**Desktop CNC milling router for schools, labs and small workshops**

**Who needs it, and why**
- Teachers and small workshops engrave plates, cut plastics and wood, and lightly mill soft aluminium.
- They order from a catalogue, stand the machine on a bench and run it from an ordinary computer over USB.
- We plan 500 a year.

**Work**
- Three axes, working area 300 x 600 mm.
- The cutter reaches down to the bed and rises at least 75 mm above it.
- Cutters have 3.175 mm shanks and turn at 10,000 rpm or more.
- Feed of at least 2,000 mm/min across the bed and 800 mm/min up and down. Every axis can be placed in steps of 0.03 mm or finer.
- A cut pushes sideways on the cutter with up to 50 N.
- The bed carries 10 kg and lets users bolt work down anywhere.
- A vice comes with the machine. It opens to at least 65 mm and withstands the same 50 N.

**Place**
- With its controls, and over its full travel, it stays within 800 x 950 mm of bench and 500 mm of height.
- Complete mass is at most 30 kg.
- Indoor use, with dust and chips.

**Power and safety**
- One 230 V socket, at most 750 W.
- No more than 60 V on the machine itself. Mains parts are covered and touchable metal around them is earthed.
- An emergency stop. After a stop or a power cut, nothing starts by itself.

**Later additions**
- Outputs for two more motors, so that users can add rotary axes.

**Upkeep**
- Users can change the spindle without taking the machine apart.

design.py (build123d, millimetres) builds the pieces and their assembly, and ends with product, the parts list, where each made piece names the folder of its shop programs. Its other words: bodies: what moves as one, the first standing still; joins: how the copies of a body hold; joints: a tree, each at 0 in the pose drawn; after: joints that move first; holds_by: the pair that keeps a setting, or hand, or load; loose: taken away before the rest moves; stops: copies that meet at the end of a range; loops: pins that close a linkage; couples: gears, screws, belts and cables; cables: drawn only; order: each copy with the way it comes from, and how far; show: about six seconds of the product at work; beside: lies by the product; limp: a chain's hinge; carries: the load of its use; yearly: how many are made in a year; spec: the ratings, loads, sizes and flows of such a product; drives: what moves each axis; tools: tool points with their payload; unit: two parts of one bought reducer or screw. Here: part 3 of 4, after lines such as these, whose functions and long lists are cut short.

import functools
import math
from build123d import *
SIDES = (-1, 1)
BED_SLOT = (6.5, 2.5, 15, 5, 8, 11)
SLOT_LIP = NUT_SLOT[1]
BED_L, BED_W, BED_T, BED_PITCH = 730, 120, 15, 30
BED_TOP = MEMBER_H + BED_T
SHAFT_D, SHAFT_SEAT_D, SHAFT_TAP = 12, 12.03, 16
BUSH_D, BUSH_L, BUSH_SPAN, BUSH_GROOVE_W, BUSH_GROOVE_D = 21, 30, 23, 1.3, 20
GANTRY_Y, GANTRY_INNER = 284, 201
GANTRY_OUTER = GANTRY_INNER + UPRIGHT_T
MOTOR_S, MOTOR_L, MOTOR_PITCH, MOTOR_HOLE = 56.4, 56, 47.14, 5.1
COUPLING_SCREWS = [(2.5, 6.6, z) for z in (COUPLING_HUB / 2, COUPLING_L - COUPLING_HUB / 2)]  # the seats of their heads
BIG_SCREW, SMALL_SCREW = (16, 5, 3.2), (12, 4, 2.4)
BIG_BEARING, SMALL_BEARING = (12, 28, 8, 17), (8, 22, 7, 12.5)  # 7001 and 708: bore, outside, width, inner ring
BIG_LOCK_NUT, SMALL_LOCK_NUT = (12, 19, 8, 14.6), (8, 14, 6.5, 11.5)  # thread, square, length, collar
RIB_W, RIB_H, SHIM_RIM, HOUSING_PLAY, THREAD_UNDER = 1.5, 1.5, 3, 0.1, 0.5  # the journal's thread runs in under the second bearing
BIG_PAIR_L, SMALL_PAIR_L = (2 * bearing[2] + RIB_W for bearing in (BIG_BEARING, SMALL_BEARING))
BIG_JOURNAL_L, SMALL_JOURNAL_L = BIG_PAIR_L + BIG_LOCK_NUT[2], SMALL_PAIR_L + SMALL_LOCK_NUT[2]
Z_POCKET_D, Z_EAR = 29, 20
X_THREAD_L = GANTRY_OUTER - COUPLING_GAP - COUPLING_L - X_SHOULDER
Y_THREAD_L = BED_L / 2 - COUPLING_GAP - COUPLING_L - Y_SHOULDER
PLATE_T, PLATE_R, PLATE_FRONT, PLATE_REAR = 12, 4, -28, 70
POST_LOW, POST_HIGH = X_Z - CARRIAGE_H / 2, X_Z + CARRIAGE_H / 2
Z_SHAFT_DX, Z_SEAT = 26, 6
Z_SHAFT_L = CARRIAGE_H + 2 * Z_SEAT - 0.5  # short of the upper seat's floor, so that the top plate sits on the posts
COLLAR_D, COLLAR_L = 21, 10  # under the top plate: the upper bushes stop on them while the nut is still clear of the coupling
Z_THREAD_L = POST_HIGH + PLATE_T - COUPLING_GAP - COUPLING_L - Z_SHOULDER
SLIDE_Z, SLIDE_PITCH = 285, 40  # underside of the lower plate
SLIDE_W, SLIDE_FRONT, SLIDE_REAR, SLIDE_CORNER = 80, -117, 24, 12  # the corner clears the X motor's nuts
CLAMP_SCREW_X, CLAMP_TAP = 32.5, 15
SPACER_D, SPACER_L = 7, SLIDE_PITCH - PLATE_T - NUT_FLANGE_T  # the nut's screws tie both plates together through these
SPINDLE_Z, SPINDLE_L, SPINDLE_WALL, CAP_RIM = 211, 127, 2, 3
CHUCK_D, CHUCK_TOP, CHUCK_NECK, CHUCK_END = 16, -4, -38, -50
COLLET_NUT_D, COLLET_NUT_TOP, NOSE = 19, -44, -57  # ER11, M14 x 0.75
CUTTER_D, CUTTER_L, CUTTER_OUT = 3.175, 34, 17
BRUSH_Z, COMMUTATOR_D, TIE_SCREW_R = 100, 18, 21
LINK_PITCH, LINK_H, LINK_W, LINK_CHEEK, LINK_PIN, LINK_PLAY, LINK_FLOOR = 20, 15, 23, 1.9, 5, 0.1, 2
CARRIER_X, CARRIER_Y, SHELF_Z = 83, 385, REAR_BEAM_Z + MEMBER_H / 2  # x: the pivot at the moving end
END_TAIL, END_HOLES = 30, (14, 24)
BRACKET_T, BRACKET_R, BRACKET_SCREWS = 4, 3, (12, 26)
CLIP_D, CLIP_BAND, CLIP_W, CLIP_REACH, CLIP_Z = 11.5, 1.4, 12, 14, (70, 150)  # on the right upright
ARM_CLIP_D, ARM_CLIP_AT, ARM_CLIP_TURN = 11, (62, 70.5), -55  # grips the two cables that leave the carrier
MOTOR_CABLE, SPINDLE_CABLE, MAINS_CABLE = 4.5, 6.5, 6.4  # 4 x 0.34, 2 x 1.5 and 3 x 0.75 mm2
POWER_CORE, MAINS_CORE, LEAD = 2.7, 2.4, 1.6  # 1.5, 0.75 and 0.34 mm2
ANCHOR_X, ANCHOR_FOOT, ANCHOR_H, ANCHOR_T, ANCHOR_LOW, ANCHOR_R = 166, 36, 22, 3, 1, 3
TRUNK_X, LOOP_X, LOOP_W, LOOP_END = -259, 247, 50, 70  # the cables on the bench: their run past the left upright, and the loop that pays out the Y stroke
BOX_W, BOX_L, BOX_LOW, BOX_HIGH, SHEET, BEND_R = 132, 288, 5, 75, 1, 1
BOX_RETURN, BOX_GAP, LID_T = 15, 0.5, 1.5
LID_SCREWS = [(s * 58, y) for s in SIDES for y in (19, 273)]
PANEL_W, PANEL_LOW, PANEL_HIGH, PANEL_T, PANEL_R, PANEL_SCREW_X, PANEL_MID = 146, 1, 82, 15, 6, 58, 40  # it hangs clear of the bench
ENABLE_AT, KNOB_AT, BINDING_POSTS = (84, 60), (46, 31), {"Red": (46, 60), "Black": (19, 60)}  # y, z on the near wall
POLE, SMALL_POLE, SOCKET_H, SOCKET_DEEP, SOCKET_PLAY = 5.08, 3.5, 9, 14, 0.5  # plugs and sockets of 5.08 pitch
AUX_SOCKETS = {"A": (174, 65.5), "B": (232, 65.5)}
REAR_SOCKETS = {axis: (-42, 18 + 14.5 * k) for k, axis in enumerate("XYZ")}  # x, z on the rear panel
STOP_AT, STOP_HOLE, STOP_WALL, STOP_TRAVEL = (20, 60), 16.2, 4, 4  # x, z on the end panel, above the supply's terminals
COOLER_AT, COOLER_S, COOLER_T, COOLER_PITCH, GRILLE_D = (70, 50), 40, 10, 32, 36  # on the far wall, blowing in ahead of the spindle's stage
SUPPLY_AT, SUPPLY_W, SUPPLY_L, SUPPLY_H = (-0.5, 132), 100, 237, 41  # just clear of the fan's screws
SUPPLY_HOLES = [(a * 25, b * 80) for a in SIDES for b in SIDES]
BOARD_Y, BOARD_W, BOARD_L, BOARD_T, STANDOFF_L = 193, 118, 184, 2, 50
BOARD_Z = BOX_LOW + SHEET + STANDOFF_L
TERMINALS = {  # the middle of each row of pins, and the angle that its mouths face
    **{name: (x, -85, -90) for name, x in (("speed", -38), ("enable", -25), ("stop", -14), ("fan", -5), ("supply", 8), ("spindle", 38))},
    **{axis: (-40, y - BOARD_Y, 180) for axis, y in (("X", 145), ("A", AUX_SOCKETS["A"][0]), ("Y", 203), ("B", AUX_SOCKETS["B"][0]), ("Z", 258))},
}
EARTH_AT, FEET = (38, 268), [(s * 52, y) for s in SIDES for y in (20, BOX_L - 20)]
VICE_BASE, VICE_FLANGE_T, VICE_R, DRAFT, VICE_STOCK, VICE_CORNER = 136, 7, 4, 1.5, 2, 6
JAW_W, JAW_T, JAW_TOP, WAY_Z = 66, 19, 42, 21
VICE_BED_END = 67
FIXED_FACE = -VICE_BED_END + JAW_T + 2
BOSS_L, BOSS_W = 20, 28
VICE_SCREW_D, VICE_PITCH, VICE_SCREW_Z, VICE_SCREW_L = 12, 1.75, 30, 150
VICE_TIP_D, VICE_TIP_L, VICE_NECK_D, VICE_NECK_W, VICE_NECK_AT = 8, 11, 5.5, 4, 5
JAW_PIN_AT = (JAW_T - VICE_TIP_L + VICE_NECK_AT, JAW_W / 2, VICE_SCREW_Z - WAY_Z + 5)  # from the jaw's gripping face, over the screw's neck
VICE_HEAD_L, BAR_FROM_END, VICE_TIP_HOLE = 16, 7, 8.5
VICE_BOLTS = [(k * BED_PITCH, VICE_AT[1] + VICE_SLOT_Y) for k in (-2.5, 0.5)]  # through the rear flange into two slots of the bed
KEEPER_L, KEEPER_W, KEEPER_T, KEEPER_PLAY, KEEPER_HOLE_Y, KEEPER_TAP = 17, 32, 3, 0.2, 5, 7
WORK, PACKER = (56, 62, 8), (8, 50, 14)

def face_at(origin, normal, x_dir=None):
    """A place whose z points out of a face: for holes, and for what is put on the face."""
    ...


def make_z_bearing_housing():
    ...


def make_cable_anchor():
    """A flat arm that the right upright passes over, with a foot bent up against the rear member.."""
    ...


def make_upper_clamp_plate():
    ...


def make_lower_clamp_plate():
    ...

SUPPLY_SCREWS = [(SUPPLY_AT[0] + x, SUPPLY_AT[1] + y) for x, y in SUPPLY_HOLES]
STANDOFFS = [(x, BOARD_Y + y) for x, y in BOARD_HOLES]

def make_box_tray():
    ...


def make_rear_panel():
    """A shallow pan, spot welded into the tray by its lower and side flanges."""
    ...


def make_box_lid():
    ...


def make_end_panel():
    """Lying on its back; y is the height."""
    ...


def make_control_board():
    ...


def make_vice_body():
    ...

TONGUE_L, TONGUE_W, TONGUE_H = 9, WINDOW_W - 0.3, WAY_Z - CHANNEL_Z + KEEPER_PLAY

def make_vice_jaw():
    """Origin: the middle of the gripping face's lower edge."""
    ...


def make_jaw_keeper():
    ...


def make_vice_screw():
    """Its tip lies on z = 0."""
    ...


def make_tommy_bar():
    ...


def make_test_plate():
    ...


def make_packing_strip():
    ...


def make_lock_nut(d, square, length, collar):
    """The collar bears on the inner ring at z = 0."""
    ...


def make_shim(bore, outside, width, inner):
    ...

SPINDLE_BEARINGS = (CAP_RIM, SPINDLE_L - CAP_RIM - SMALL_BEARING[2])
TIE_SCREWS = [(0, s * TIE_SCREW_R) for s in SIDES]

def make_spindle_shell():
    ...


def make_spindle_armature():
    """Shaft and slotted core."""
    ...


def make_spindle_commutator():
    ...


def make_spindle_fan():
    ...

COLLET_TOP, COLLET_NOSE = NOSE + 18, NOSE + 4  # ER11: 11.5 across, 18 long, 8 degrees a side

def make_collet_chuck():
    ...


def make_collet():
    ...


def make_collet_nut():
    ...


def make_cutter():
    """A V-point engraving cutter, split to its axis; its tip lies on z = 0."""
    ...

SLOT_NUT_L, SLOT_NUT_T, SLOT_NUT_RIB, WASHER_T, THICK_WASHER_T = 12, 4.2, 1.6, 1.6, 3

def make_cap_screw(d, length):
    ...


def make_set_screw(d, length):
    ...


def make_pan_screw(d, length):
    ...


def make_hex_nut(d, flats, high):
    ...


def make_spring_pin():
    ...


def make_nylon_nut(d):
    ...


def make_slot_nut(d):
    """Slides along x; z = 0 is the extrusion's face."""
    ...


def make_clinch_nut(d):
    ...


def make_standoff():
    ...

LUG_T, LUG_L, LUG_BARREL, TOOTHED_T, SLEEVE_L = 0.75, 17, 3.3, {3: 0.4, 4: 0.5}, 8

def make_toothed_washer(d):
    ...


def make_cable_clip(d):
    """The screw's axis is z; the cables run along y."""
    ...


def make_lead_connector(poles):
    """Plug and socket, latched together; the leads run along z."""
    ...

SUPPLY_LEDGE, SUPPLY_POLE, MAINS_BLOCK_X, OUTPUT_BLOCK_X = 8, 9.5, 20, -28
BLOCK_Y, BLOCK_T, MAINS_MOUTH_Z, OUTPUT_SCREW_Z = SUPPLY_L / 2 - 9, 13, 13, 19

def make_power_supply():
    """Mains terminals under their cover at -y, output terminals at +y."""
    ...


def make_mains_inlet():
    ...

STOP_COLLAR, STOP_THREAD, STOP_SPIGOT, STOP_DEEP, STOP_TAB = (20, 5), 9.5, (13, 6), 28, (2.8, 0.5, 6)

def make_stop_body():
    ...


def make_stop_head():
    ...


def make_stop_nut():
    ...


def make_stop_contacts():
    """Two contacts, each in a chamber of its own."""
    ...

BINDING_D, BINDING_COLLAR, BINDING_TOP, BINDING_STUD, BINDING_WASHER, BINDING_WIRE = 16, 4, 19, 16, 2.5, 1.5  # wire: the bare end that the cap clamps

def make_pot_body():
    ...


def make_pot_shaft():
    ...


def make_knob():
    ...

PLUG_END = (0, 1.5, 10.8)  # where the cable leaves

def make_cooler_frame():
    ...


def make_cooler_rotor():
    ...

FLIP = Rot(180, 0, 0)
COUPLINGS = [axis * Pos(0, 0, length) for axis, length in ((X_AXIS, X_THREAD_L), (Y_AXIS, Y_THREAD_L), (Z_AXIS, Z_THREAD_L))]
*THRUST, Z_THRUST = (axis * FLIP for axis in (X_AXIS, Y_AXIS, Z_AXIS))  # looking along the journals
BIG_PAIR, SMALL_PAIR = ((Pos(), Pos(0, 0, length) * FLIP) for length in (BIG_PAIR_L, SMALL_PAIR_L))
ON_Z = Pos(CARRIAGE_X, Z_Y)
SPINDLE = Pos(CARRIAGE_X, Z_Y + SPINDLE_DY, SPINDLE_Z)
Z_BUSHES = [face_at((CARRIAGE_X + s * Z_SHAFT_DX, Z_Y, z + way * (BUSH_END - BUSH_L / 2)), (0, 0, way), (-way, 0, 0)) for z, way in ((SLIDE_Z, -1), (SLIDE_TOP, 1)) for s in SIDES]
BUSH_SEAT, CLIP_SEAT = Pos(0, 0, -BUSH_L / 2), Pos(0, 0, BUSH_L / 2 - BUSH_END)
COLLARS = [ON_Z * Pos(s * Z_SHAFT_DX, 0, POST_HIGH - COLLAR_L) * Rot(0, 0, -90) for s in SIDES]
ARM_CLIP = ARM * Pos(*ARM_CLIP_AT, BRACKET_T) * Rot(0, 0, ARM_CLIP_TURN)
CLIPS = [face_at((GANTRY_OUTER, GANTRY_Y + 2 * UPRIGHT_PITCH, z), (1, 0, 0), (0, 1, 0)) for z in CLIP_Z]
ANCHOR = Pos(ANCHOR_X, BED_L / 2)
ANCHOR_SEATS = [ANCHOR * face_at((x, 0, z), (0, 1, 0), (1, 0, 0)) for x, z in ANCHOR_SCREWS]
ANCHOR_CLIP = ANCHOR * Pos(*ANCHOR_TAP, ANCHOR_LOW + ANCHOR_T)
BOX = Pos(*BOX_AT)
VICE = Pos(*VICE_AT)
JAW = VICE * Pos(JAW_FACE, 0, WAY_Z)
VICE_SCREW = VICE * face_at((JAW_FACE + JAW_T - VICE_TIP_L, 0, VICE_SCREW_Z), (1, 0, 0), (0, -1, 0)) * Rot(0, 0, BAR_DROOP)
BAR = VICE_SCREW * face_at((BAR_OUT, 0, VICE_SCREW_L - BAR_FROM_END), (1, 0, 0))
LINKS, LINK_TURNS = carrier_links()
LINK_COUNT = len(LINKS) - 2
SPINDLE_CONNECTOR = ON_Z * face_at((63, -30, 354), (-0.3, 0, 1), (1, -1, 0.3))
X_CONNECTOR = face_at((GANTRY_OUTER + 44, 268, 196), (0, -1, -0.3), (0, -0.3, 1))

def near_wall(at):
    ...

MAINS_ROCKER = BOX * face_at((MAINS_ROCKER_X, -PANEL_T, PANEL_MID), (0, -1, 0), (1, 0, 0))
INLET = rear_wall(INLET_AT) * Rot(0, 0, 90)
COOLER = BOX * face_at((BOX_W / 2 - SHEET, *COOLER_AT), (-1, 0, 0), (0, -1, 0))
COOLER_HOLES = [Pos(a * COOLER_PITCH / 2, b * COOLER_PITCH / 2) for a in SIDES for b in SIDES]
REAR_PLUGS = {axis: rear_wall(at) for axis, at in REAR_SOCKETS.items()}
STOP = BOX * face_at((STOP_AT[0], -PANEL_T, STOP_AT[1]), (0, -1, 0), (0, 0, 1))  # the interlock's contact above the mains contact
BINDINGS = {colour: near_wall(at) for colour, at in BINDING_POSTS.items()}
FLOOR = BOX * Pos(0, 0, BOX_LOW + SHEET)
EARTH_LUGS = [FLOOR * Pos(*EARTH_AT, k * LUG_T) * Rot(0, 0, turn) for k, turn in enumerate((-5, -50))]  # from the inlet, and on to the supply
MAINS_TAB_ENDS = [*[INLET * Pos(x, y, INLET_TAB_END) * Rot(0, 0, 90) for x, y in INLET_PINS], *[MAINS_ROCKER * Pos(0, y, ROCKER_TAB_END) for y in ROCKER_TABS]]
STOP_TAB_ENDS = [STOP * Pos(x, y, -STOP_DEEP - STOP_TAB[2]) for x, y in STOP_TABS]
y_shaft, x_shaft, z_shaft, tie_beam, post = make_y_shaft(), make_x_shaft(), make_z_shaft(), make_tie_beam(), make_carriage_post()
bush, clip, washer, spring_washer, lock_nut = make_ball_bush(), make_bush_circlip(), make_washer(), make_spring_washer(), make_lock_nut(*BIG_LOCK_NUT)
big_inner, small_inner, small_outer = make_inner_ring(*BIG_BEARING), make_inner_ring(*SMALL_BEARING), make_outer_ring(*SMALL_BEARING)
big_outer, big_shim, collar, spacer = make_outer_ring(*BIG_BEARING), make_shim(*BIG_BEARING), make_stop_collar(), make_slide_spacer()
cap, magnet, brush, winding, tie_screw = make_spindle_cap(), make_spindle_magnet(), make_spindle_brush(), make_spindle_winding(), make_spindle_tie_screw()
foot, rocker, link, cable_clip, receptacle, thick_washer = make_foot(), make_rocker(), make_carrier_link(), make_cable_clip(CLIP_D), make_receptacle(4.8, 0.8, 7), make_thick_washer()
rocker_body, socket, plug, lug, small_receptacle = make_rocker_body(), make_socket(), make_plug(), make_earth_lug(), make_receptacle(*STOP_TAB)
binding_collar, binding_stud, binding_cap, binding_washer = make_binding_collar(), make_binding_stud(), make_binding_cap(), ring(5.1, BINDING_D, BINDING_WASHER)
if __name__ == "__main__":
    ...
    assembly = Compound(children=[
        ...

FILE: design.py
        *[at * Pos(0, 0, 2 * CLIP_BAND) * make_cap_screw(5, 10) for at in CLIPS],  # Clip screw
        *[at * Rot(0, 0, 90) * make_slot_nut(5) for at in CLIPS],  # Clip slot nut
        ANCHOR * make_cable_anchor(),  # Cable anchor-1
        *[at * Pos(0, 0, ANCHOR_T) * make_cap_screw(5, 10) for at in ANCHOR_SEATS],  # Anchor screw
        *[at * make_slot_nut(5) for at in ANCHOR_SEATS],  # Anchor slot nut
        ANCHOR_CLIP * Pos(0, 0, 2 * CLIP_BAND) * make_cap_screw(5, 6),  # Anchor clip screw-1
        ARM_CLIP * make_cable_clip(ARM_CLIP_D),  # Arm clip-1
        ARM_CLIP * Pos(0, 0, 2 * CLIP_BAND) * make_cap_screw(5, 16),  # Arm clip screw-1
        ARM_CLIP * Pos(0, 0, -BRACKET_T) * FLIP * make_nylon_nut(5),  # Arm clip nut-1
        SPINDLE_CONNECTOR * make_lead_connector(2),  # Spindle connector-1
        X_CONNECTOR * make_lead_connector(4),  # X motor connector-1
        *[ON_Z * Pos(s * Z_SHAFT_DX, 0, POST_LOW - Z_SEAT + Z_SHAFT_L / 2) * z_shaft for s in SIDES],  # Z shaft
        *[ON_Z * Pos(s * Z_SHAFT_DX, 0, POST_LOW - PLATE_T) * FLIP * make_cap_screw(6, 16) for s in SIDES],  # Z shaft screw
        *[at * collar for at in COLLARS],  # Stop collar
        *[at * face_at((SHAFT_D / 2 + 3.99, 0, COLLAR_L / 2), (1, 0, 0)) * make_set_screw(4, 4) for at in COLLARS],  # Collar set screw
        Z_THRUST * make_z_bearing_housing(),  # Z bearing housing-1
        *[ON_Z * Pos(0, s * Z_EAR, POST_LOW - PLATE_T) * FLIP * make_cap_screw(3, 16) for s in SIDES],  # Z housing screw
        *[Z_THRUST * end * small_inner for end in SMALL_PAIR],  # Z bearing inner ring
        *[Z_THRUST * end * small_outer for end in SMALL_PAIR],  # Z bearing outer ring
        Z_THRUST * Pos(0, 0, SMALL_BEARING[2]) * make_shim(*SMALL_BEARING),  # Z shim-1
        Z_THRUST * Pos(0, 0, SMALL_PAIR_L) * make_lock_nut(*SMALL_LOCK_NUT),  # Z lock nut-1
        ON_Z * Pos(0, 0, SLIDE_Z) * make_lower_clamp_plate(),  # Lower clamp plate-1
        ON_Z * Pos(0, 0, SLIDE_Z + SLIDE_PITCH) * make_upper_clamp_plate(),  # Upper clamp plate-1
        *[at * BUSH_SEAT * bush for at in Z_BUSHES],  # Z bush
        *[at * CLIP_SEAT * clip for at in Z_BUSHES],  # Z bush circlip
        *[ON_Z * face_at((s * (Z_SHAFT_DX + BUSH_D / 2 + 2.99), 0, SLIDE_Z + PLATE_T / 2 + dz), (s, 0, 0)) * make_set_screw(3, 3) for dz in (0, SLIDE_PITCH) for s in SIDES],  # Bush set screw
        *[ON_Z * face_at((CLAMP_SCREW_X, SLIDE_FRONT, SLIDE_Z + PLATE_T / 2 + dz), (0, -1, 0)) * make_cap_screw(5, 50) for dz in (0, SLIDE_PITCH)],  # Clamp screw
        SPINDLE * make_spindle_shell(),  # Spindle shell-1
        *[SPINDLE * at * cap for at in (Pos(), Pos(0, 0, SPINDLE_L) * FLIP)],  # Spindle end cap
        *[SPINDLE * Pos(x, y) * tie_screw for x, y in TIE_SCREWS],  # Spindle tie screw
        *[SPINDLE * Rot(0, 0, turn - 65) * magnet for turn in (0, 180)],  # Spindle magnet
        *[SPINDLE * Rot(0, 0, turn) * brush for turn in (0, 180)],  # Spindle brush
        *[SPINDLE * Pos(0, 0, z) * small_outer for z in SPINDLE_BEARINGS],  # Spindle bearing outer ring
        *[SPINDLE * Pos(0, 0, z) * small_inner for z in SPINDLE_BEARINGS],  # Spindle bearing inner ring
        SPINDLE * make_spindle_armature(),  # Spindle armature-1
        *[SPINDLE * at * winding for at in (Pos(0, 0, 24) * FLIP, Pos(0, 0, 78))],  # Spindle winding
        SPINDLE * Pos(0, 0, BRUSH_Z - 11) * make_spindle_commutator(),  # Spindle commutator-1
        SPINDLE * Pos(0, 0, SPINDLE_L + 1) * make_spindle_fan(),  # Spindle fan-1
        SPINDLE * make_collet_chuck(),  # Collet chuck-1
        SPINDLE * make_collet(),  # Collet-1
        SPINDLE * make_collet_nut(),  # Collet nut-1
        SPINDLE * Pos(0, 0, NOSE - CUTTER_OUT) * make_cutter(),  # Cutter-1
        BOX * make_box_tray(),  # Box tray-1
        BOX * make_rear_panel(),  # Rear panel-1
        BOX * Pos(0, 0, BOX_HIGH) * make_box_lid(),  # Box lid-1
        BOX * Rot(90, 0, 0) * make_end_panel(),  # End panel-1
        *[BOX * Pos(x, y, BOX_HIGH - SHEET) * FLIP * make_clinch_nut(3) for x, y in LID_SCREWS],  # Lid clinch nut
        *[BOX * Pos(x, y, BOX_HIGH + LID_T) * make_toothed_washer(3) for x, y in LID_SCREWS],  # Lid toothed washer
        *[BOX * Pos(x, y, BOX_HIGH + LID_T + TOOTHED_T[3]) * make_pan_screw(3, 6) for x, y in LID_SCREWS],  # Lid screw
        *[BOX * face_at((s * PANEL_SCREW_X, SHEET, PANEL_MID), (0, 1, 0)) * make_clinch_nut(5) for s in SIDES],  # Panel clinch nut
        *[BOX * face_at((s * PANEL_SCREW_X, -PANEL_T, PANEL_MID), (0, -1, 0)) * make_cap_screw(5, 20) for s in SIDES],  # Panel screw
        *[BOX * Pos(x, y, BOX_LOW) * foot for x, y in FEET],  # Box foot
        FLOOR * Pos(*SUPPLY_AT) * make_power_supply(),  # Power supply-1
        *[BOX * Pos(x, y, BOX_LOW) * FLIP * make_pan_screw(3, 6) for x, y in SUPPLY_SCREWS + STANDOFFS],  # Floor screw
        *[FLOOR * Pos(x, y) * make_standoff() for x, y in STANDOFFS],  # Standoff
        BOX * Pos(0, BOARD_Y, BOARD_Z) * make_control_board(),  # Control board-1
        *[BOX * Pos(x, y, BOARD_Z + BOARD_T) * make_pan_screw(3, 6) for x, y in STANDOFFS],  # Board screw
        BOX * Pos(*EARTH_AT, BOX_LOW) * FLIP * make_pan_screw(4, 10),  # Earth stud-1
        *[at * lug for at in EARTH_LUGS],  # Earth lug
        FLOOR * Pos(*EARTH_AT, 2 * LUG_T) * make_toothed_washer(4),  # Earth toothed washer-1
        FLOOR * Pos(*EARTH_AT, 2 * LUG_T + TOOTHED_T[4]) * make_hex_nut(4, 7, 3.2),  # Earth nut-1
        INLET * make_mains_inlet(),  # Mains inlet-1
        MAINS_ROCKER * rocker_body,  # Mains switch body-1
        MAINS_ROCKER * rocker,  # Mains switch rocker-1
        near_wall(ENABLE_AT) * rocker_body,  # Spindle switch body-1
        near_wall(ENABLE_AT) * rocker,  # Spindle switch rocker-1
        STOP * make_stop_body(),  # Stop button body-1
        STOP * make_stop_head(),  # Stop button head-1
        STOP * Pos(0, 0, -STOP_WALL) * FLIP * make_stop_nut(),  # Stop button nut-1
        STOP * make_stop_contacts(),  # Stop contact block-1
        *[at * receptacle for at in MAINS_TAB_ENDS],  # Mains receptacle
        *[at * small_receptacle for at in STOP_TAB_ENDS],  # Stop receptacle
        BINDINGS["Red"] * binding_collar,  # Red post collar-1
        BINDINGS["Red"] * binding_stud,  # Red post stud-1
        BINDINGS["Red"] * binding_cap,  # Red post cap-1
        BINDINGS["Black"] * binding_collar,  # Black post collar-1
        BINDINGS["Black"] * binding_stud,  # Black post stud-1
        BINDINGS["Black"] * binding_cap,  # Black post cap-1
        *[at * Pos(0, 0, -SHEET) * FLIP * binding_washer for at in BINDINGS.values()],  # Binding post washer
        *[at * Pos(0, 0, -SHEET - BINDING_WASHER) * FLIP * make_hex_nut(5, 8, 4.7) for at in BINDINGS.values()],  # Binding post nut
        near_wall(KNOB_AT) * make_pot_body(),  # Speed pot body-1
        near_wall(KNOB_AT) * make_pot_shaft(),  # Speed pot shaft-1
        near_wall(KNOB_AT) * make_hex_nut(7, 10, 2),  # Speed pot nut-1
        near_wall(KNOB_AT) * make_knob(),  # Speed knob-1
        *[at * socket for at in (*REAR_PLUGS.values(), *map(near_wall, AUX_SOCKETS.values()))],  # Motor socket
        *[at * plug for at in REAR_PLUGS.values()],  # Motor plug
        COOLER * make_cooler_frame(),  # Fan frame-1
        COOLER * make_cooler_rotor(),  # Fan rotor-1
        *[COOLER * at * Pos(0, 0, -SHEET) * FLIP * make_pan_screw(3, 16) for at in COOLER_HOLES],  # Fan screw
        *[COOLER * at * Pos(0, 0, COOLER_T) * make_nylon_nut(3) for at in COOLER_HOLES],  # Fan nut
        VICE * make_vice_body(),  # Vice body-1
        *[Pos(x, y, BED_TOP + SLOT_LIP - BED_SLOT[1]) * Rot(0, 0, 90) * make_slot_nut(6) for x, y in VICE_BOLTS],  # Vice slot nut
        *[Pos(x, y, BED_TOP + VICE_FLANGE_T) * thick_washer for x, y in VICE_BOLTS],  # Vice washer
        *[Pos(x, y, BED_TOP + VICE_FLANGE_T + THICK_WASHER_T) * make_cap_screw(6, 20) for x, y in VICE_BOLTS],  # Vice bolt
        JAW * make_vice_jaw(),  # Vice jaw-1
        JAW * Pos(JAW_T / 2, 0, -TONGUE_H - KEEPER_T) * make_jaw_keeper(),  # Jaw keeper-1
        *[JAW * Pos(JAW_T / 2, s * KEEPER_HOLE_Y, -TONGUE_H - KEEPER_T) * FLIP * make_cap_screw(4, 8) for s in SIDES],  # Keeper screw
        JAW * face_at(JAW_PIN_AT, (0, 1, 0), (1, 0, 0)) * make_spring_pin(),  # Jaw pin-1
        VICE_SCREW * make_vice_screw(),  # Vice screw-1
        BAR * make_tommy_bar(),  # Tommy bar-1
        VICE * Pos(FIXED_FACE, 0, WAY_Z) * make_test_plate(),  # Test plate-1
        VICE * Pos(FIXED_FACE + WORK[0], 0, WAY_Z) * make_packing_strip(),  # Packing strip-1
    ])


def numbered(name, *numbers):
    return [f"{name}-{n}" for n in numbers]

def copies(name, count, first=1):
    return numbered(name, *range(first, first + count))


def made(name, material, finish, **more):
    return {name: {"folder": name.lower().replace(" ", "_"), "material": material, "finish": finish, **more}}


def bought(name, what, material, finish, grams, *threads, **more):
    return {name: {"bought": what, "material": material, "finish": finish, "grams": grams, **({"threads": list(threads)} if threads else {}), **more}}


def standard(name, what, finish="blackened steel"):
    return {name: {"bought": what, "finish": finish}}


def thread(male, d, pitch, z0, z1, x=0, y=0):
    return {"male": male, "d": d, "pitch": pitch, "from": [x, y, z0], "to": [x, y, z1]}


def put(what, way, travel):
    return {"put": [what] if isinstance(what, str) else what, "from": way, "travel": travel}


def group(name, first, *steps):
    return {"group": name, "steps": [{"put": [first] if isinstance(first, str) else first}, *steps]}


def point(place, x=0, y=0, z=0):
    return list((place * Pos(x, y, z)).position)


def heading(place, x=0, y=0, z=1):
    return list((place * Pos(x, y, z)).position - place.position)


RIGHT, LEFT, REAR, FRONT, ABOVE, BELOW = [1, 0, 0], [-1, 0, 0], [0, 1, 0], [0, -1, 0], [0, 0, 1], [0, 0, -1]
PROFILE, PLATE, SHAFTING = ("aluminium 6063-T6", "anodised aluminium"), ("aluminium 6061-T6", "aluminium"), ("hardened shaft steel", "chrome")
BOX_GREY, VICE_BLUE = "#a9a9a2 paint", "#27348b paint"
STEPPER = "NEMA stepper motor 23, 56 x 56, D shaft 8, 1.2 N m, 2.8 A"
SPINDLE_MOTOR = "brushed spindle motor 52 mm, 48 V 400 W, 10.5 A, 12000 rpm, with fan and ER11 chuck"
X_SET, Y_SET, Z_SET = (f"ball screw and nut {d} x {lead}, thread {length:g} long" for (d, lead, ball), length in ((BIG_SCREW, X_THREAD_L), (BIG_SCREW, Y_THREAD_L), (SMALL_SCREW, Z_THREAD_L)))
LOCK_THREAD = thread(True, BIG_BEARING[0], 1, -BIG_JOURNAL_L, THREAD_UNDER - BIG_PAIR_L)
MAINS_SWITCH, SPINDLE_SWITCH = "lit round rocker switch, hole 20, 230 V lamp, 10 A 250 V", "round rocker switch, hole 20, changeover, 6 A 250 V"
STOP_BUTTON = "emergency stop button 16 mm, red mushroom head 30, twist release"
POT, COOLER_FAN = "rotary potentiometer 16 mm, 10k linear, D shaft, M7", "axial fan 40 x 40 x 10, 12 V 1 W"

pieces = {}
for entry in (
    *[made(name, *PROFILE) for name in ("Left bed profile", "Middle bed profile", "Right bed profile", "Front member", "Rear member", "Left upright", "Right upright", "Rear beam", "Tie beam", "Carriage post")],
    *[made(name, *SHAFTING) for name in ("X shaft", "Y shaft", "Z shaft")],
    *[made(name, *PLATE) for name in ("Top plate", "Bottom plate", "Upper clamp plate", "Lower clamp plate", "X bearing housing", "Y bearing housing")],
    made("Z bearing housing", "free-cutting steel 11SMnPb30", "blackened steel"),
    *[made(name, "mild steel S235", "blackened steel") for name in ("Nut plate", "Jaw keeper")],
    *[made(name, "mild steel S235", "zinc steel") for name in ("Carrier arm", "Carrier shelf", "Cable anchor")],
    made("Box tray", "steel DC01", BOX_GREY),
    made("Rear panel", "steel DC01", BOX_GREY),
    made("Box lid", "steel DC01", BOX_GREY),
    made("End panel", "PVC", "#8f9094 plastic"),
    made("Control board", "FR4", "green plastic"),
    made("Vice body", "cast iron", VICE_BLUE, threads=[{"male": False, "d": VICE_SCREW_D, "pitch": VICE_PITCH, "from": [VICE_BED_END - BOSS_L, 0, VICE_SCREW_Z], "to": [VICE_BED_END, 0, VICE_SCREW_Z]}]),
    made("Vice jaw", "cast iron", VICE_BLUE),
    made("Vice screw", "free-cutting steel 11SMnPb30", "zinc steel", threads=[thread(True, VICE_SCREW_D, VICE_PITCH, VICE_TIP_L + 1, VICE_SCREW_L - VICE_HEAD_L)]),
    made("Tommy bar", "mild steel S235", "zinc steel", set=True),
    bought("Test plate", "PVC blank for a first cut", "PVC", "#8a8a82 plastic", 39, prop=True),
    bought("Packing strip", "PVC offcut", "PVC", "#8a8a82 plastic", 8, prop=True),
    bought("X ball screw", X_SET, "bearing steel", "bright steel", 555, LOCK_THREAD),
    bought("Y ball screw", Y_SET, "bearing steel", "bright steel", 927, LOCK_THREAD),
    bought("Z ball screw", Z_SET, "bearing steel", "bright steel", 115, thread(True, SMALL_BEARING[0], 1, -SMALL_JOURNAL_L, THREAD_UNDER - SMALL_PAIR_L)),
    bought("X ball nut", X_SET, "bearing steel", "grey steel", 210),
    bought("Y ball nut", Y_SET, "bearing steel", "grey steel", 210),
    bought("Z ball nut", Z_SET, "bearing steel", "grey steel", 137),
    bought("Stepper case", STEPPER, "laminated steel", "black paint", 480),
    bought("Stepper rotor", STEPPER, "laminated steel", "ground steel", 220),
    *[bought(f"{axis} bush", "linear ball bush 12 x 21 x 30, standard, 410 N", "bearing steel", "ground steel", 32) for axis in "XYZ"],
    *[bought(f"{axis} bush circlip", "shaft circlip DIN 471 21 x 1.2, groove 20 x 1.3", "spring steel", "blackened steel", 1.4) for axis in "XYZ"],
    *[bought(name, f"square bearing lock nut M{d}x1, {square} x {length}, with brass-tipped set screw", "steel", "blackened steel", grams, thread(False, d, 1, 0, length))
      for name, (d, square, length, collar), grams in (("Lock nut", BIG_LOCK_NUT, 12), ("Z lock nut", SMALL_LOCK_NUT, 5.5))],
    # 25 degrees of contact: a 7001 bears over 2 kN of thrust and a 708 1.4 kN, against stalls of 960 and 1200 N
    *[bought(f"Thrust bearing {side} ring", "angular contact ball bearing 7001AC-2RZ, 12 x 28 x 8, ground for pairing", "bearing steel", "ground steel", grams) for side, grams in (("inner", 6.5), ("outer", 14.5))],
    *[bought(f"Z bearing {side} ring", "angular contact ball bearing 708AC-2RZ, 8 x 22 x 7, ground for pairing", "bearing steel", "ground steel", grams) for side, grams in (("inner", 3.5), ("outer", 8.5))],
    bought("Thrust shim", "shim ring DIN 988 12 x 18 x 1.5", "hardened steel", "ground steel", 1.7),
    bought("Z shim", "shim ring DIN 988 8 x 14 x 1.5", "hardened steel", "ground steel", 1.2),
    bought("Coupling", "flexible slit coupling 20 x 30, clamp hubs 8 x 8, 2 N m, offset to 0.15", "aluminium", "aluminium", 17,
           *[{"male": False, "d": 2.5, "pitch": 0.45, "from": [-0.5, y, z], "to": [-7, y, z]} for x, y, z in COUPLING_SCREWS]),
    bought("Stop collar", "shaft collar 12 x 21 x 10, for a set screw M4", "steel", "zinc steel", 18, {"male": False, "d": 4, "pitch": 0.7, "from": [COLLAR_D / 2, 0, COLLAR_L / 2], "to": [SHAFT_D / 2, 0, COLLAR_L / 2]}),
    bought("Slide spacer", f"aluminium spacer for M4, 4.3 x {SPACER_D} x {SPACER_L}", "aluminium", "aluminium", 1.2),
    bought("Spindle shell", SPINDLE_MOTOR, "steel", "chrome", 290),
    bought("Spindle end cap", SPINDLE_MOTOR, "die-cast aluminium", "aluminium", 22),
    bought("Spindle tie screw", SPINDLE_MOTOR, "steel", "zinc steel", 7),
    bought("Spindle magnet", SPINDLE_MOTOR, "ferrite", "dark grey plastic", 75),
    bought("Spindle brush", SPINDLE_MOTOR, "carbon", "black plastic", 5),
    bought("Spindle bearing outer ring", SPINDLE_MOTOR, "bearing steel", "ground steel", 9),
    bought("Spindle bearing inner ring", SPINDLE_MOTOR, "bearing steel", "ground steel", 3),
    bought("Spindle armature", SPINDLE_MOTOR, "laminated steel", "grey steel", 370),
    bought("Spindle winding", SPINDLE_MOTOR, "copper", "copper", 35),
    bought("Spindle commutator", SPINDLE_MOTOR, "copper", "copper", 20),
    bought("Spindle fan", SPINDLE_MOTOR, "abs", "chrome", 15),
    bought("Collet chuck", SPINDLE_MOTOR, "steel", "bright steel", 45, thread(True, 14, 0.75, CHUCK_NECK, CHUCK_END)),
    bought("Collet", "ER11 spring collet, clamp for shanks of 3.175", "spring steel", "ground steel", 6),
    bought("Collet nut", "ER11 collet nut, M14x0.75", "steel", "blackened steel", 12, thread(False, 14, 0.75, COLLET_NUT_TOP, COLLET_NOSE)),
    bought("Cutter", "V-point engraving cutter, 30 degrees, shank 3.175", "high-speed steel", "bright steel", 1.9),
    *[standard(name, f"ISO4762 {size}") for name, size in (
        ("Bed screw", "M6x22"), ("Post screw", "M6x22"), ("X shaft screw", "M6x16"), ("Y shaft screw", "M6x16"), ("Z shaft screw", "M6x16"), ("Vice bolt", "M6x20"), ("Tie screw", "M6x40"), ("Rear beam screw", "M6x25"),
        ("Arm screw", "M6x25"), ("Shelf screw", "M5x10"), ("Clip screw", "M5x10"), ("Arm clip screw", "M5x16"), ("Anchor screw", "M5x10"), ("Anchor clip screw", "M5x6"), ("Z housing screw", "M3x16"), ("Coupling screw", "M2.5x8"),
        ("Ball nut screw", "M5x35"), ("Housing screw", "M5x10"), ("Panel screw", "M5x20"), ("Z nut screw", "M4x40"), ("X motor screw", "M4x35"), ("Y motor screw", "M4x30"), ("Z motor screw", "M4x20"), ("Keeper screw", "M4x8"))],
    standard("Clamp screw", "ISO4762 M5x50", "zinc steel"),
    standard("Collar set screw", "ISO4026 M4x4"),
    standard("Bush set screw", "ISO4026 M3x3"),
    bought("Jaw pin", "slotted spring pin ISO 8752 4 x 40, heavy duty, 11.24 kN", "spring steel", "blackened steel", 2.4),
    *[standard(name, what, "zinc steel") for name, what in (
        ("Tie washer", "ISO7089 M6"), ("Motor nut", "ISO4032 M4"), ("Arm clip nut", "ISO7040 M5"), ("Lid clinch nut", "CLINCH M3"), ("Panel clinch nut", "CLINCH M5"), ("Lid screw", "ISO7045 M3x6"),
        ("Carrier screw", "ISO7045 M3x6"), ("Floor screw", "ISO7045 M3x6"), ("Board screw", "ISO7045 M3x6"), ("Fan screw", "ISO7045 M3x16"), ("Fan nut", "ISO10511 M3"), ("Earth stud", "ISO7045 M4x10"), ("Earth nut", "ISO4032 M4"), ("Binding post nut", "ISO4032 M5"))],
    *[bought(name, f"sliding T-slot nut with spring ball, slot 6, M{d}, steel", "mild steel", "zinc steel", 3.5, thread(False, d, pitch, SLOT_NUT_RIB - SLOT_LIP, -SLOT_LIP - SLOT_NUT_T)) for name, d, pitch in (("Bed slot nut", 6, 1), ("Vice slot nut", 6, 1), ("Rear beam slot nut", 6, 1), ("Housing slot nut", 5, 0.8), ("Shelf slot nut", 5, 0.8), ("Clip slot nut", 5, 0.8), ("Anchor slot nut", 5, 0.8))],
    *[bought(f"Carrier {name}", f"{name} of a cable carrier chain 10 x 15, pitch {LINK_PITCH}", "pa6", "black plastic", grams) for name, grams in (("link", 2.2), ("fixed end", 3), ("moving end", 3))],
    *[bought(name, f"nylon cable clip for a bundle of {d}, M5", "pa6", "black plastic", 1.3) for name, d in (("Cable clip", CLIP_D), ("Arm clip", ARM_CLIP_D))],
    bought("Motor spring washer", "spring lock washer M4, DIN 127 B, 4.1 x 7.6 x 0.9", "zinc steel", "blackened steel", 0.19),
    bought("Vice washer", "hardened clamping washer DIN 6340 M6, 6.4 x 17 x 3", "hardened steel", "blackened steel", 4.6),
    bought("Lid toothed washer", "toothed lock washer DIN 6797 A, 3.2", "spring steel", "zinc steel", 0.05),
    bought("Mains receptacle", "fully insulated crimp receptacle 4.8 x 0.8, 0.5-1.5 mm2, nylon sleeve", "pa6", "red plastic", 0.7),
    bought("Stop receptacle", "fully insulated crimp receptacle 2.8 x 0.5, nylon sleeve", "pa6", "red plastic", 0.4),
    bought("Spindle connector", "latching inline connector, 2 poles, 15 A", "pa6", "#f2efe0 plastic", 2.4),
    bought("X motor connector", "inline connector, plug and socket 5.08, 4 poles, 12 A", "pa6", "#b5cf9a plastic", 5),
    bought("Standoff", "hexagon standoff M3 x 50, female-female, 5.5 across flats, brass", "brass", "brass", 10.4, thread(False, 3, 0.5, 0, 8), thread(False, 3, 0.5, STANDOFF_L, STANDOFF_L - 8)),
    bought("Box foot", "self-adhesive rubber foot 16 x 5, 4 kg", "rubber", "black rubber", 1),
    bought("Earth lug", "insulated ring lug for an M4 stud, crimped on 0.5 to 1.5 mm2", "copper", "red plastic", 0.7),
    bought("Earth toothed washer", "toothed lock washer DIN 6797 A, 4.3", "spring steel", "zinc steel", 0.12),
    bought("Power supply", "slim enclosed power supply 230 V to 48 V 750 W, 15.7 A, 237 x 100 x 41, with terminal cover", "aluminium", "aluminium", 1400, *[thread(False, 3, 0.5, 0, 7, x, y) for x, y in SUPPLY_HOLES]),
    bought("Mains inlet", "IEC appliance inlet C14, 10 A, with fuse T5A, snap-in, 1.2 mm panel", "pa6", "black plastic", 17),
    bought("Mains switch body", MAINS_SWITCH, "pa6", "black plastic", 4.6),
    bought("Mains switch rocker", MAINS_SWITCH, "pc", "red plastic", 1.6),
    bought("Spindle switch body", SPINDLE_SWITCH, "pa6", "black plastic", 4.1),
    bought("Spindle switch rocker", SPINDLE_SWITCH, "pa6", "black plastic", 1.6),
    bought("Stop button body", STOP_BUTTON, "pa6", "black plastic", 3, thread(True, 16, 1, 0, -STOP_THREAD)),
    bought("Stop button head", STOP_BUTTON, "pa6", "#d0201a plastic", 7),
    bought("Stop button nut", "fixing ring M16x1 of a panel button", "pa6", "black plastic", 0.5, thread(False, 16, 1, 0, 4)),
    bought("Stop contact block", "contact block of a 16 mm emergency stop switch, 2 NC, 5 A 250 V", "pa6", "dark grey plastic", 8),
    *[bought(f"{colour} post {part}", f"binding post 4 mm, M5 stud, 25 A, {colour.lower()}", *rest) for colour, plastic in zip(BINDING_POSTS, ("#f03a1e plastic", "black plastic")) for part, *rest in (
        ("collar", "abs", plastic, 0.8), ("cap", "abs", plastic, 2.2, thread(False, 7, 1, BINDING_COLLAR + BINDING_WIRE, BINDING_TOP - 1)),
        ("stud", "brass", "nickel", 6.5, thread(True, 7, 1, BINDING_COLLAR, BINDING_TOP - 1), thread(True, 5, 0.8, 0, -BINDING_STUD)))],
    bought("Binding post washer", "insulating washer 5.1 x 16 x 2.5", "pa6", "black plastic", 0.5),
    bought("Speed pot body", POT, "zinc steel", "zinc steel", 6.5, thread(True, 7, 0.75, 0, 6)),
    bought("Speed pot shaft", POT, "aluminium", "aluminium", 1.6),
    bought("Speed pot nut", "panel nut M7x0.75, 10 across flats", "brass", "nickel", 0.8, thread(False, 7, 0.75, 0, 2)),
    bought("Speed knob", "control knob for shaft 6 mm D, 21 x 17, black", "abs", "black plastic", 4),
    bought("Motor socket", "feed-through terminal socket 5.08, 4 poles, 12 A, snap-in", "pa6", "#4fae6a plastic", 5),
    bought("Motor plug", "pluggable terminal plug 5.08, 4 poles, 12 A", "pa6", "#4fae6a plastic", 6),
    bought("Fan frame", COOLER_FAN, "pbt, glass-filled", "black plastic", 10),
    bought("Fan rotor", COOLER_FAN, "pbt, glass-filled", "dark grey plastic", 7),
):
    pieces |= entry


def screw_body(axis, k):
    """What turns with the ball screw of axis number k."""
    held = numbered("Thrust bearing inner ring", 2 * k - 1, 2 * k) + [f"Thrust shim-{k}", f"Lock nut-{k}"] if k < 3 else [*copies("Z bearing inner ring", 2), "Z shim-1", "Z lock nut-1"]
    return [f"{axis} ball screw-1", f"Coupling-{k}", f"Stepper rotor-{k}", *numbered("Coupling screw", 2 * k - 1, 2 * k), *held]


def motor_group(axis, k):
    at = COUPLINGS[k - 1]
    return group(f"{axis} motor", [f"Stepper case-{k}", f"Stepper rotor-{k}"], put(f"Coupling-{k}", heading(at, 0, 0, -1), 20), put(f"Coupling screw-{2 * k}", heading(at, 1, 0, 0), 14))


def with_washers(screws, washers, way, travel):
    """Each screw takes its washer on, and carries it to its place."""
    back = [-v for v in way]
    return [step for screw, washer in zip(screws, washers) for step in (group(screw.lower(), screw, put(washer, back, 45)), put(f"@{screw.lower()}", way, travel))]


def motor_screws(axis, k, travel):
    return with_washers(copies(f"{axis} motor screw", 4), copies("Motor spring washer", 4, 4 * k - 3), heading(COUPLINGS[k - 1]), travel)


def rings(bearing, n):
    return [f"{bearing} inner ring-{n}", f"{bearing} outer ring-{n}"]


def thrust_steps(axis, k, way):
    """The first bearing is pressed on by its inner ring; shim, housing and second bearing follow, and the lock nut is tightened before the frame closes over it."""
    return [put(part, way, 35) for part in (rings("Thrust bearing", 2 * k - 1), f"Thrust shim-{k}", f"{axis} bearing housing-1", rings("Thrust bearing", 2 * k), f"Lock nut-{k}")]


def bushed_beam(beam, axis, first, count, way):
    """A tie beam or carriage post with its bushes and their circlips."""
    back = [-v for v in way]
    return group(beam.lower(), beam, put(copies(f"{axis} bush", count, first), way, 35), put(copies(f"{axis} bush circlip", count, first), way, 10), put(copies(f"{axis} bush circlip", count, first + 2 * count), back, 10))


SPINDLE_FIXED = ["Spindle shell-1", *[c for name in ("end cap", "tie screw", "magnet", "brush", "bearing outer ring") for c in copies(f"Spindle {name}", 2)]]
SPINDLE_TURNING = ["Spindle armature-1", *copies("Spindle winding", 2), *copies("Spindle bearing inner ring", 2), "Spindle commutator-1", "Spindle fan-1", "Collet chuck-1"]

bodies = {
    "base": [],
    "y screw": screw_body("Y", 2),
    "gantry": ["Left upright-1", "Right upright-1", "Rear beam-1", *copies("Rear beam screw", 4), *copies("Rear beam slot nut", 4), *copies("Tie beam", 2), *copies("Tie screw", 8), *copies("Tie washer", 8),
               *copies("Y bush", 8), *copies("Y bush circlip", 16), "Y ball nut-1", "Nut plate-2", *numbered("Ball nut screw", 3, 4), *copies("X shaft", 2), *copies("X shaft screw", 4), "Stepper case-1",
               *copies("X motor screw", 4), *copies("Motor nut", 4), "X bearing housing-1", *copies("Thrust bearing outer ring", 2), *copies("Motor spring washer", 4), *copies("Housing screw", 2), *copies("Housing slot nut", 2),
               "Carrier shelf-1", *copies("Shelf screw", 2), *copies("Shelf slot nut", 2), "Carrier fixed end-1", *copies("Carrier screw", 2), *copies("Cable clip", 2), *copies("Clip screw", 2), *copies("Clip slot nut", 2), "X motor connector-1"],
    "x screw": screw_body("X", 1),
    "carriage": [*copies("Carriage post", 2), *copies("X bush", 4), *copies("X bush circlip", 8), "X ball nut-1", "Nut plate-1", *copies("Ball nut screw", 2), "Top plate-1", "Bottom plate-1", *copies("Post screw", 6),
                 *copies("Z shaft", 2), *copies("Z shaft screw", 2), *copies("Stop collar", 2), *copies("Collar set screw", 2), *copies("Z bearing outer ring", 2), "Z bearing housing-1", *copies("Z housing screw", 2), "Stepper case-3", *copies("Z motor screw", 4), *copies("Motor spring washer", 4, 9),
                 "Carrier arm-1", *copies("Arm screw", 2), "Carrier moving end-1", *copies("Carrier screw", 2, 3), "Arm clip-1", "Arm clip screw-1", "Arm clip nut-1", "Spindle connector-1"],
    "z screw": screw_body("Z", 3),
    "slide": ["Lower clamp plate-1", "Upper clamp plate-1", *copies("Z bush", 4), *copies("Z bush circlip", 4), *copies("Bush set screw", 4), *copies("Clamp screw", 2), "Z ball nut-1", *copies("Z nut screw", 4), *copies("Slide spacer", 4), *SPINDLE_FIXED],
    "armature": [*SPINDLE_TURNING, "Collet-1", "Collet nut-1", "Cutter-1"],
    **{f"link {k}": [f"Carrier link-{k}"] for k in range(1, LINK_COUNT + 1)},
    "mains rocker": ["Mains switch rocker-1"],
    "spindle rocker": ["Spindle switch rocker-1"],
    "stop head": ["Stop button head-1"],
    "speed knob": ["Speed pot shaft-1", "Speed knob-1"],
    "vice jaw": ["Vice jaw-1", "Jaw keeper-1", *copies("Keeper screw", 2), "Jaw pin-1"],
    "vice screw": ["Vice screw-1"],
    "tommy bar": ["Tommy bar-1"],
    "work": ["Test plate-1", "Packing strip-1"],
}

order = [
    {"put": ["Y ball screw-1", "Y ball nut-1"]},
    bushed_beam("Tie beam-2", "Y", 5, 4, REAR), put("@tie beam-2", REAR, 80), put("Nut plate-2", REAR, 60), put(numbered("Ball nut screw", 3, 4), FRONT, 50),
    bushed_beam("Tie beam-1", "Y", 1, 4, REAR), put("@tie beam-1", FRONT, 620),
    *thrust_steps("Y", 2, FRONT),
    put(copies("Y shaft", 4), FRONT, 720),
    group("front end", "Front member-1", put(numbered("Housing slot nut", 3, 4), RIGHT, 230), put(copies("Bed slot nut", 6), RIGHT, 350)), put("@front end", FRONT, 30),
    put(numbered("Housing screw", 3, 4), REAR, 25), put(copies("Y shaft screw", 4), FRONT, 25),
    group("rear end", "Rear member-1", put(copies("Bed slot nut", 6, 7), RIGHT, 350), put(copies("Anchor slot nut", 2), RIGHT, 50)), put("@rear end", REAR, 30), put(copies("Y shaft screw", 4, 5), REAR, 25),
    motor_group("Y", 2), put("@Y motor", REAR, 50), *motor_screws("Y", 2, 85), put(copies("Motor nut", 4, 5), FRONT, 12), put("Coupling screw-3", ABOVE, 30),
    put("Cable anchor-1", REAR, 20), put(copies("Anchor screw", 2), REAR, 45),
    put("Left bed profile-1", ABOVE, 20), put("Middle bed profile-1", ABOVE, 20), put("Right bed profile-1", ABOVE, 20), put(copies("Bed screw", 12), ABOVE, 30),
    group("head", "Upper clamp plate-1",
          put(["Z ball screw-1", "Z ball nut-1"], BELOW, 60), put(copies("Slide spacer", 4), BELOW, 35), put("Lower clamp plate-1", BELOW, 110),
          put(numbered("Z bush", 1, 2), BELOW, 35), put(numbered("Z bush circlip", 1, 2), BELOW, 10), put(numbered("Z bush", 3, 4), ABOVE, 35), put(numbered("Z bush circlip", 3, 4), ABOVE, 10),
          put(numbered("Bush set screw", 1, 3), LEFT, 10), put(numbered("Bush set screw", 2, 4), RIGHT, 10), put(copies("Z shaft", 2), ABOVE, 180),
          put(copies("Z nut screw", 4), BELOW, 45),  # once the shafts have lined up both plates, and the lower one the nut
          put(copies("Stop collar", 2), ABOVE, 20), put(copies("Collar set screw", 2), FRONT, 10), put(rings("Z bearing", 1), BELOW, 30), put("Z shim-1", BELOW, 30),
          group("carriage foot", "Bottom plate-1", put("Z bearing housing-1", ABOVE, 25), put(copies("Z housing screw", 2), BELOW, 25)),
          put("@carriage foot", BELOW, 35), put(copies("Z shaft screw", 2), BELOW, 25), put(rings("Z bearing", 2), BELOW, 20), put("Z lock nut-1", BELOW, 12),
          bushed_beam("Carriage post-1", "X", 1, 2, RIGHT), put("@carriage post-1", REAR, 50), bushed_beam("Carriage post-2", "X", 3, 2, RIGHT), put("@carriage post-2", REAR, 50), put(copies("Post screw", 4), BELOW, 30),
          put("Top plate-1", ABOVE, 20), put(copies("Post screw", 2, 5), ABOVE, 30),
          group("arm", "Carrier arm-1", put("Carrier moving end-1", BELOW, 10), put(copies("Carrier screw", 2, 3), BELOW, 25), put("Arm clip-1", ABOVE, 15), put("Arm clip screw-1", ABOVE, 25), put("Arm clip nut-1", BELOW, 15)),
          put("@arm", ABOVE, 30), put(copies("Arm screw", 2), ABOVE, 30),
          motor_group("Z", 3), put("@Z motor", ABOVE, 50), *motor_screws("Z", 3, 75), put("Coupling screw-5", FRONT, 30),
          put("Nut plate-1", REAR, 50), put(["X ball screw-1", "X ball nut-1"], LEFT, 250), put(copies("Ball nut screw", 2), LEFT, 45), put(copies("X shaft", 2), LEFT, 280),
          *thrust_steps("X", 1, LEFT),
          group("left side", "Left upright-1", put(copies("Housing slot nut", 2), ABOVE, 120), put(numbered("Rear beam slot nut", 1, 2), ABOVE, 180)), put("@left side", LEFT, 35),
          put(copies("Housing screw", 2), RIGHT, 20), put(copies("X shaft screw", 2), LEFT, 25)),
    put("@head", ABOVE, 80), *with_washers(copies("Tie screw", 4), copies("Tie washer", 4), LEFT, 50),
    group("right side", "Right upright-1", put(numbered("Rear beam slot nut", 3, 4), ABOVE, 180), put(copies("Clip slot nut", 2), BELOW, 160)), put("@right side", RIGHT, 35),
    *with_washers(copies("Tie screw", 4, 5), copies("Tie washer", 4, 5), RIGHT, 50), put(numbered("X shaft screw", 3, 4), RIGHT, 25),
    motor_group("X", 1), put("@X motor", RIGHT, 50), *motor_screws("X", 1, 90), put(copies("Motor nut", 4), LEFT, 12), put("Coupling screw-1", ABOVE, 20),
    put("Rear beam-1", REAR, 20), put(copies("Rear beam screw", 4), REAR, 35), put(copies("Shelf slot nut", 2), RIGHT, 150),
    group("shelf", "Carrier shelf-1", put("Carrier fixed end-1", ABOVE, 10), put(copies("Carrier screw", 2), ABOVE, 25)), put("@shelf", REAR, 50), put(copies("Shelf screw", 2), ABOVE, 20),
    *[{"put": [link], "in_place": "opened"} for link in copies("Carrier link", LINK_COUNT)],  # each link's cheeks are sprung over the last one's pins
    put(copies("Cable clip", 2), RIGHT, 20), put(copies("Clip screw", 2), RIGHT, 20), put("Cable clip-3", ABOVE, 20), put("Anchor clip screw-1", ABOVE, 20), put("X motor connector-1", RIGHT, 20),
    put(SPINDLE_FIXED + SPINDLE_TURNING, ABOVE, 200), put(copies("Clamp screw", 2), FRONT, 60), put("Collet-1", BELOW, 20), put("Collet nut-1", BELOW, 20), put("Cutter-1", BELOW, 25), put("Spindle connector-1", RIGHT, 30),
    group("control box", "Box tray-1", put("Rear panel-1", REAR, 20),
          put(copies("Lid clinch nut", 4), BELOW, 6), *[{"put": [f"Panel clinch nut-{n}"], "path": [[0, 6, 0], [-s * 30, 0, 0], [0, 0, 50]]} for n, s in enumerate(SIDES, 1)], put(copies("Box foot", 4), BELOW, 10),
          put("Earth stud-1", BELOW, 15), *[put(part, ABOVE, 15) for part in (*copies("Earth lug", 2), "Earth toothed washer-1", "Earth nut-1")],
          {"put": ["Speed pot body-1", "Speed pot shaft-1"], "path": [[45, 0, 0], [0, 0, 70]]}, put("Speed pot nut-1", LEFT, 20), put("Speed knob-1", LEFT, 20),
          put("Mains inlet-1", REAR, 40),
          put(copies("Mains receptacle", 3), FRONT, 10), put(copies("Motor socket", 3), REAR, 20),
          put(copies("Standoff", 6), ABOVE, 75), put(copies("Floor screw", 6, 5), BELOW, 10), put("Control board-1", FRONT, 300), put(copies("Board screw", 6), ABOVE, 25),
          put(["Fan frame-1", "Fan rotor-1"], LEFT, 30), put(copies("Fan screw", 4), RIGHT, 20), put(copies("Fan nut", 4), LEFT, 10),
          put("Power supply-1", FRONT, 270), put(copies("Floor screw", 4), BELOW, 10),
          *[put([f"{colour} post {part}-1" for part in ("collar", "stud", "cap")], LEFT, 30) for colour in BINDING_POSTS], put(copies("Binding post washer", 2), RIGHT, 20), put(copies("Binding post nut", 2), RIGHT, 20),
          put(numbered("Motor socket", 4, 5), LEFT, 20), put(["Spindle switch body-1", "Spindle switch rocker-1"], LEFT, 30),
          group("front panel", "End panel-1", put(["Stop button body-1", "Stop button head-1"], FRONT, 25), put("Stop button nut-1", REAR, 25), put("Stop contact block-1", REAR, 15)),
          put("@front panel", FRONT, 30), put(copies("Panel screw", 2), FRONT, 25), put(["Mains switch body-1", "Mains switch rocker-1"], FRONT, 30), put(copies("Mains receptacle", 3, 4) + copies("Stop receptacle", 4), REAR, 10),
          put("Box lid-1", ABOVE, 20), *with_washers(copies("Lid screw", 4), copies("Lid toothed washer", 4), ABOVE, 12)),
    put("@control box", LEFT, 50), put(copies("Motor plug", 3), REAR, 20),
    group("vice", "Vice body-1",
          put("Vice jaw-1", ABOVE, 35), put("Jaw keeper-1", BELOW, 20), put(copies("Keeper screw", 2), BELOW, 20),
          group("vice spindle", "Vice screw-1", put("Tommy bar-1", heading(BAR), 20)), put("@vice spindle", RIGHT, 50), put("Jaw pin-1", REAR, 45),
          put("Test plate-1", ABOVE, 30), put("Packing strip-1", ABOVE, 30)),
    put(copies("Vice slot nut", 2), FRONT, 410), put("@vice", ABOVE, 30), put(copies("Vice washer", 2), ABOVE, 45), put(copies("Vice bolt", 2), ABOVE, 55),
]


def cable(d, colour, *stations):
    """Stations are (body, point) or (body, point, direction); without a direction it heads from the last point to the next."""
    points = [Vector(*station[1]) for station in stations]
    ways = [Vector(*station[2]) if len(station) > 2 else points[min(k + 1, len(points) - 1)] - points[max(k - 1, 0)] for k, station in enumerate(stations)]
    return {"d": d, "finish": f"{colour} plastic", "through": [[station[0], list(at), list(way.normalized())] for station, at, way in zip(stations, points, ways)]}


def on(body, place, *points):
    """Stations on one body, in the coordinates of a place; a point may carry its direction as a fourth item."""
    return [(body, point(place, *p[:3]), *[heading(place, *way) for way in p[3:]]) for p in points]


def wire(d, colour, *points):
    return cable(d, colour, *on("base", BOX, *points))


def terminal(name, aside, sense=1):
    """A mouth of a terminal block on the board, aside of its middle; sense is 1 for a wire that leaves it, -1 for one that arrives."""
    x, y, angle = TERMINALS[name]
    mouth = Pos(x, BOARD_Y + y, BOARD_Z + BOARD_T + 4) * Rot(0, 0, angle)
    return (*point(mouth, 4.6, aside), heading(mouth, sense, 0, 0))


def in_box(place, *at, way):
    """A station on a part of the box, in the box's coordinates."""
    return (*point(BOX.inverse() * place, *at), heading(place, *way))


def sleeve(tab_end, sense):
    """The mouth of a receptacle."""
    return in_box(tab_end, 0, 0, -SLEEVE_L, way=(0, 0, -sense))


def mains_mouth(k, aside=0):
    """Live, neutral or earth at the supply."""
    return in_box(FLOOR * Pos(*SUPPLY_AT), MAINS_BLOCK_X + (k - 1) * SUPPLY_POLE + aside, 1 - BLOCK_Y - BLOCK_T / 2, MAINS_MOUTH_Z, way=REAR)


def lug_mouth(k, sense):
    return in_box(EARTH_LUGS[k], LUG_L, 0, (LUG_BARREL + 1) / 2, way=(sense, 0, 0))


def sheath(k=None):
    """The sheathed run of the mains cable, or of its core k. It lies in the far corner of the floor, shut in by the standoffs."""
    r, turn = (0, 0) if k is None else (1.4, math.radians(90 + 120 * k))
    return [(BOX_W / 2 - 4.6 + r * math.cos(turn), y, BOX_LOW + 4.4 + r * math.sin(turn), FRONT) for y in (225, 50)]


def motor_lead(axis, k):
    """From the driver's terminal over the board's near edge, and along the wall to the socket."""
    aside, (x, z), wall = (k - 1.5) * POLE, REAR_SOCKETS[axis], 4 - BOX_W / 2
    y, top, lane = *terminal(axis, aside)[1:3], z + (1.5 - k) * 1.8
    run = [(wall + 6, y, top - 12, RIGHT)] if axis == "Z" else [(wall, y, lane + 8, BELOW), (wall, y + 8, lane, REAR), (wall, 251, lane, REAR)]
    return wire(LEAD, COLOURS[k], terminal(axis, aside), (wall + 6, y, top, LEFT), (wall, y, top - 6, BELOW), *run, (x + aside, BOX_L - SOCKET_DEEP, z, REAR))


def supply_lead(s):
    """From the supply's output, forward under the board and round into its terminal."""
    x, y, z, way = start = in_box(FLOOR * Pos(*SUPPLY_AT), OUTPUT_BLOCK_X + s * SUPPLY_POLE / 2, BLOCK_Y, OUTPUT_SCREW_Z, way=ABOVE)
    end, low, lane = terminal("supply", s * POLE / 2, -1), BOARD_Z - 4, 32 - s * POLE / 2
    return [start, (x, y, low - 9, ABOVE), (x, y - 9, low + 1.4 * s, FRONT), (lane, 150 + 10 * s, low + 1.4 * s, FRONT), (lane, end[1], low, FRONT), (20, end[1] - 12 + s * POLE / 2, low + 5, [-1, 0, 0.35]), end]


def stop_lead(s):
    """From the stop's second contact, to the rear over the spindle's leads and down into its terminal."""
    start, end = sleeve(STOP_TAB_ENDS[2 + (s < 0)], 1), terminal("stop", s * SMALL_POLE / 2, -1)
    return [start, (3 + 3 * s, 55, 69), (end[0], 88, 67, REAR), end]


def through_carrier(aside):
    names = ["gantry", *[f"link {k}" for k in range(1, LINK_COUNT + 1)], "carriage"]
    return [station for body, at in zip(names, LINKS) for station in on(body, at, (LINK_PITCH / 2, aside, -1, RIGHT))]


def to_arm_clip(aside, d):
    """Out of the carrier, in a rising turn to the rear, over the carrier's end and through the clip on its arm."""
    r, x, z, rise = 22, CARRIER_X + END_TAIL + 3, LINKS[-1].position.Z - 1, 10
    angles = [k * math.pi / 4 for k in range(7)]
    turn = [(x + (r - aside) * math.sin(a), CARRIER_Y + r - (r - aside) * math.cos(a), z + rise * (1 - math.cos(a * 2 / 3)), [math.cos(a), math.sin(a), 0.3 * math.sin(a * 2 / 3)]) for a in angles]
    turn.append((x - r + aside, CARRIER_Y - 10, z + 2 * rise, FRONT))
    return on("carriage", Pos(), *turn) + on("carriage", ARM_CLIP, *[(CLIP_REACH + math.copysign((ARM_CLIP_D - d) / 2, aside), s * CLIP_W / 2, ARM_CLIP_D / 2 + CLIP_BAND, FRONT) for s in (1, -1)])


def hank(k):
    """The spare length of the X motor's lead k, in a turn and a half beside the upright."""
    long, high = 26 + 2 * k, 17 + 2 * k
    angles = [math.radians(a) for a in range(180, 690, 45)]
    return on("gantry", Pos(), *[(GANTRY_OUTER + 45 + 0.7 * n, 276 + long * math.cos(a), 177 + high * math.sin(a), [0, -long * math.sin(a), high * math.cos(a)]) for n, a in enumerate(angles)])


def behind_base(d, lane):
    """On the bench, outside the gantry's track and round the rear of the base; lane is counted outward from the spindle's cable."""
    low = d / 2 + 0.1
    return on("base", Pos(), (TRUNK_X - lane, 290, low, REAR), (TRUNK_X - lane, BEHIND - 40, low, REAR), (TRUNK_X + 40, BEHIND + lane, low, RIGHT))


def from_plug(axis, lane):
    x, y, z = point(REAR_PLUGS[axis], *PLUG_END)
    return on("base", Pos(), (x, y, z, REAR), (x + 45 - lane / 2, y + 52 + lane / 2, z / 4 + 2, [1, 0.9, -z / 150])) + behind_base(MOTOR_CABLE, lane)


def to_gantry(d, lane, loop, across, high):
    """Through the anchor's clip, in a free loop beside the track, and up the right upright. loop: its lane there, counted inward; across, high: its place in the clips."""
    seat, low = (CLIP_REACH + across, 0, CLIP_D / 2 + CLIP_BAND + high), d / 2 + 0.1
    x, y, z = point(ANCHOR_CLIP, *seat)
    leg = LOOP_X + LOOP_W - loop
    fixed = [(x - 45, BEHIND + lane, low, RIGHT), (x, y + CLIP_W / 2, z, FRONT), (x, y - 15, z, FRONT), (leg, y - 110, low, FRONT), (leg, LOOP_END + LOOP_W / 2, low, FRONT), (LOOP_X + LOOP_W / 4 + loop / 2, LOOP_END + 3 + 0.9 * loop, low, [-1, 0.6, 0])]
    clipped = [station for at, along in zip(CLIPS, SIDES) for station in on("gantry", at, (seat[0], along * CLIP_W / 2, seat[2], REAR))]
    return on("base", Pos(), *fixed) + on("gantry", Pos(), (LOOP_X + loop, GANTRY_Y + 10, low, REAR)) + clipped


def post_lead(colour, lane):
    """From under a binding post's cap down the wall past the knob, and under the box to the spindle's cable."""
    (y, z), x, low = BINDING_POSTS[colour], -BOX_W / 2 - BINDING_COLLAR - BINDING_WIRE / 2, POWER_CORE / 2 + 0.1
    side, (end_x, end_y) = KNOB_AT[0] - 15.5 + lane, SPINDLE_SHEATH
    return wire(POWER_CORE, colour.lower(), (x, y, z - BINDING_D / 2, [0, (side - y) / 8, -1]), (x, side, KNOB_AT[1], BELOW), (x, side, low + 9, BELOW), (x + 9, side + 2, low, [1, 0.3, 0]), (-25, side + 5, low, RIGHT), (-lane, 60, low, REAR),
                (-lane, BOX_L - 25 + lane, low, REAR), (end_x - lane, end_y + lane, SPINDLE_CABLE / 2 + 0.1, REAR))


LIVE, NEUTRAL, EARTH, LAMP, SWITCHED, SWITCH_FEED = MAINS_TAB_ENDS
BEHIND, SPINDLE_SHEATH = BED_L / 2 + MOTOR_L + 19, (BOX_W / 2 - 11, BOX_L + 45)
COLOURS = ("red", "#d9a520", "#1f7a6a", "#27348b")
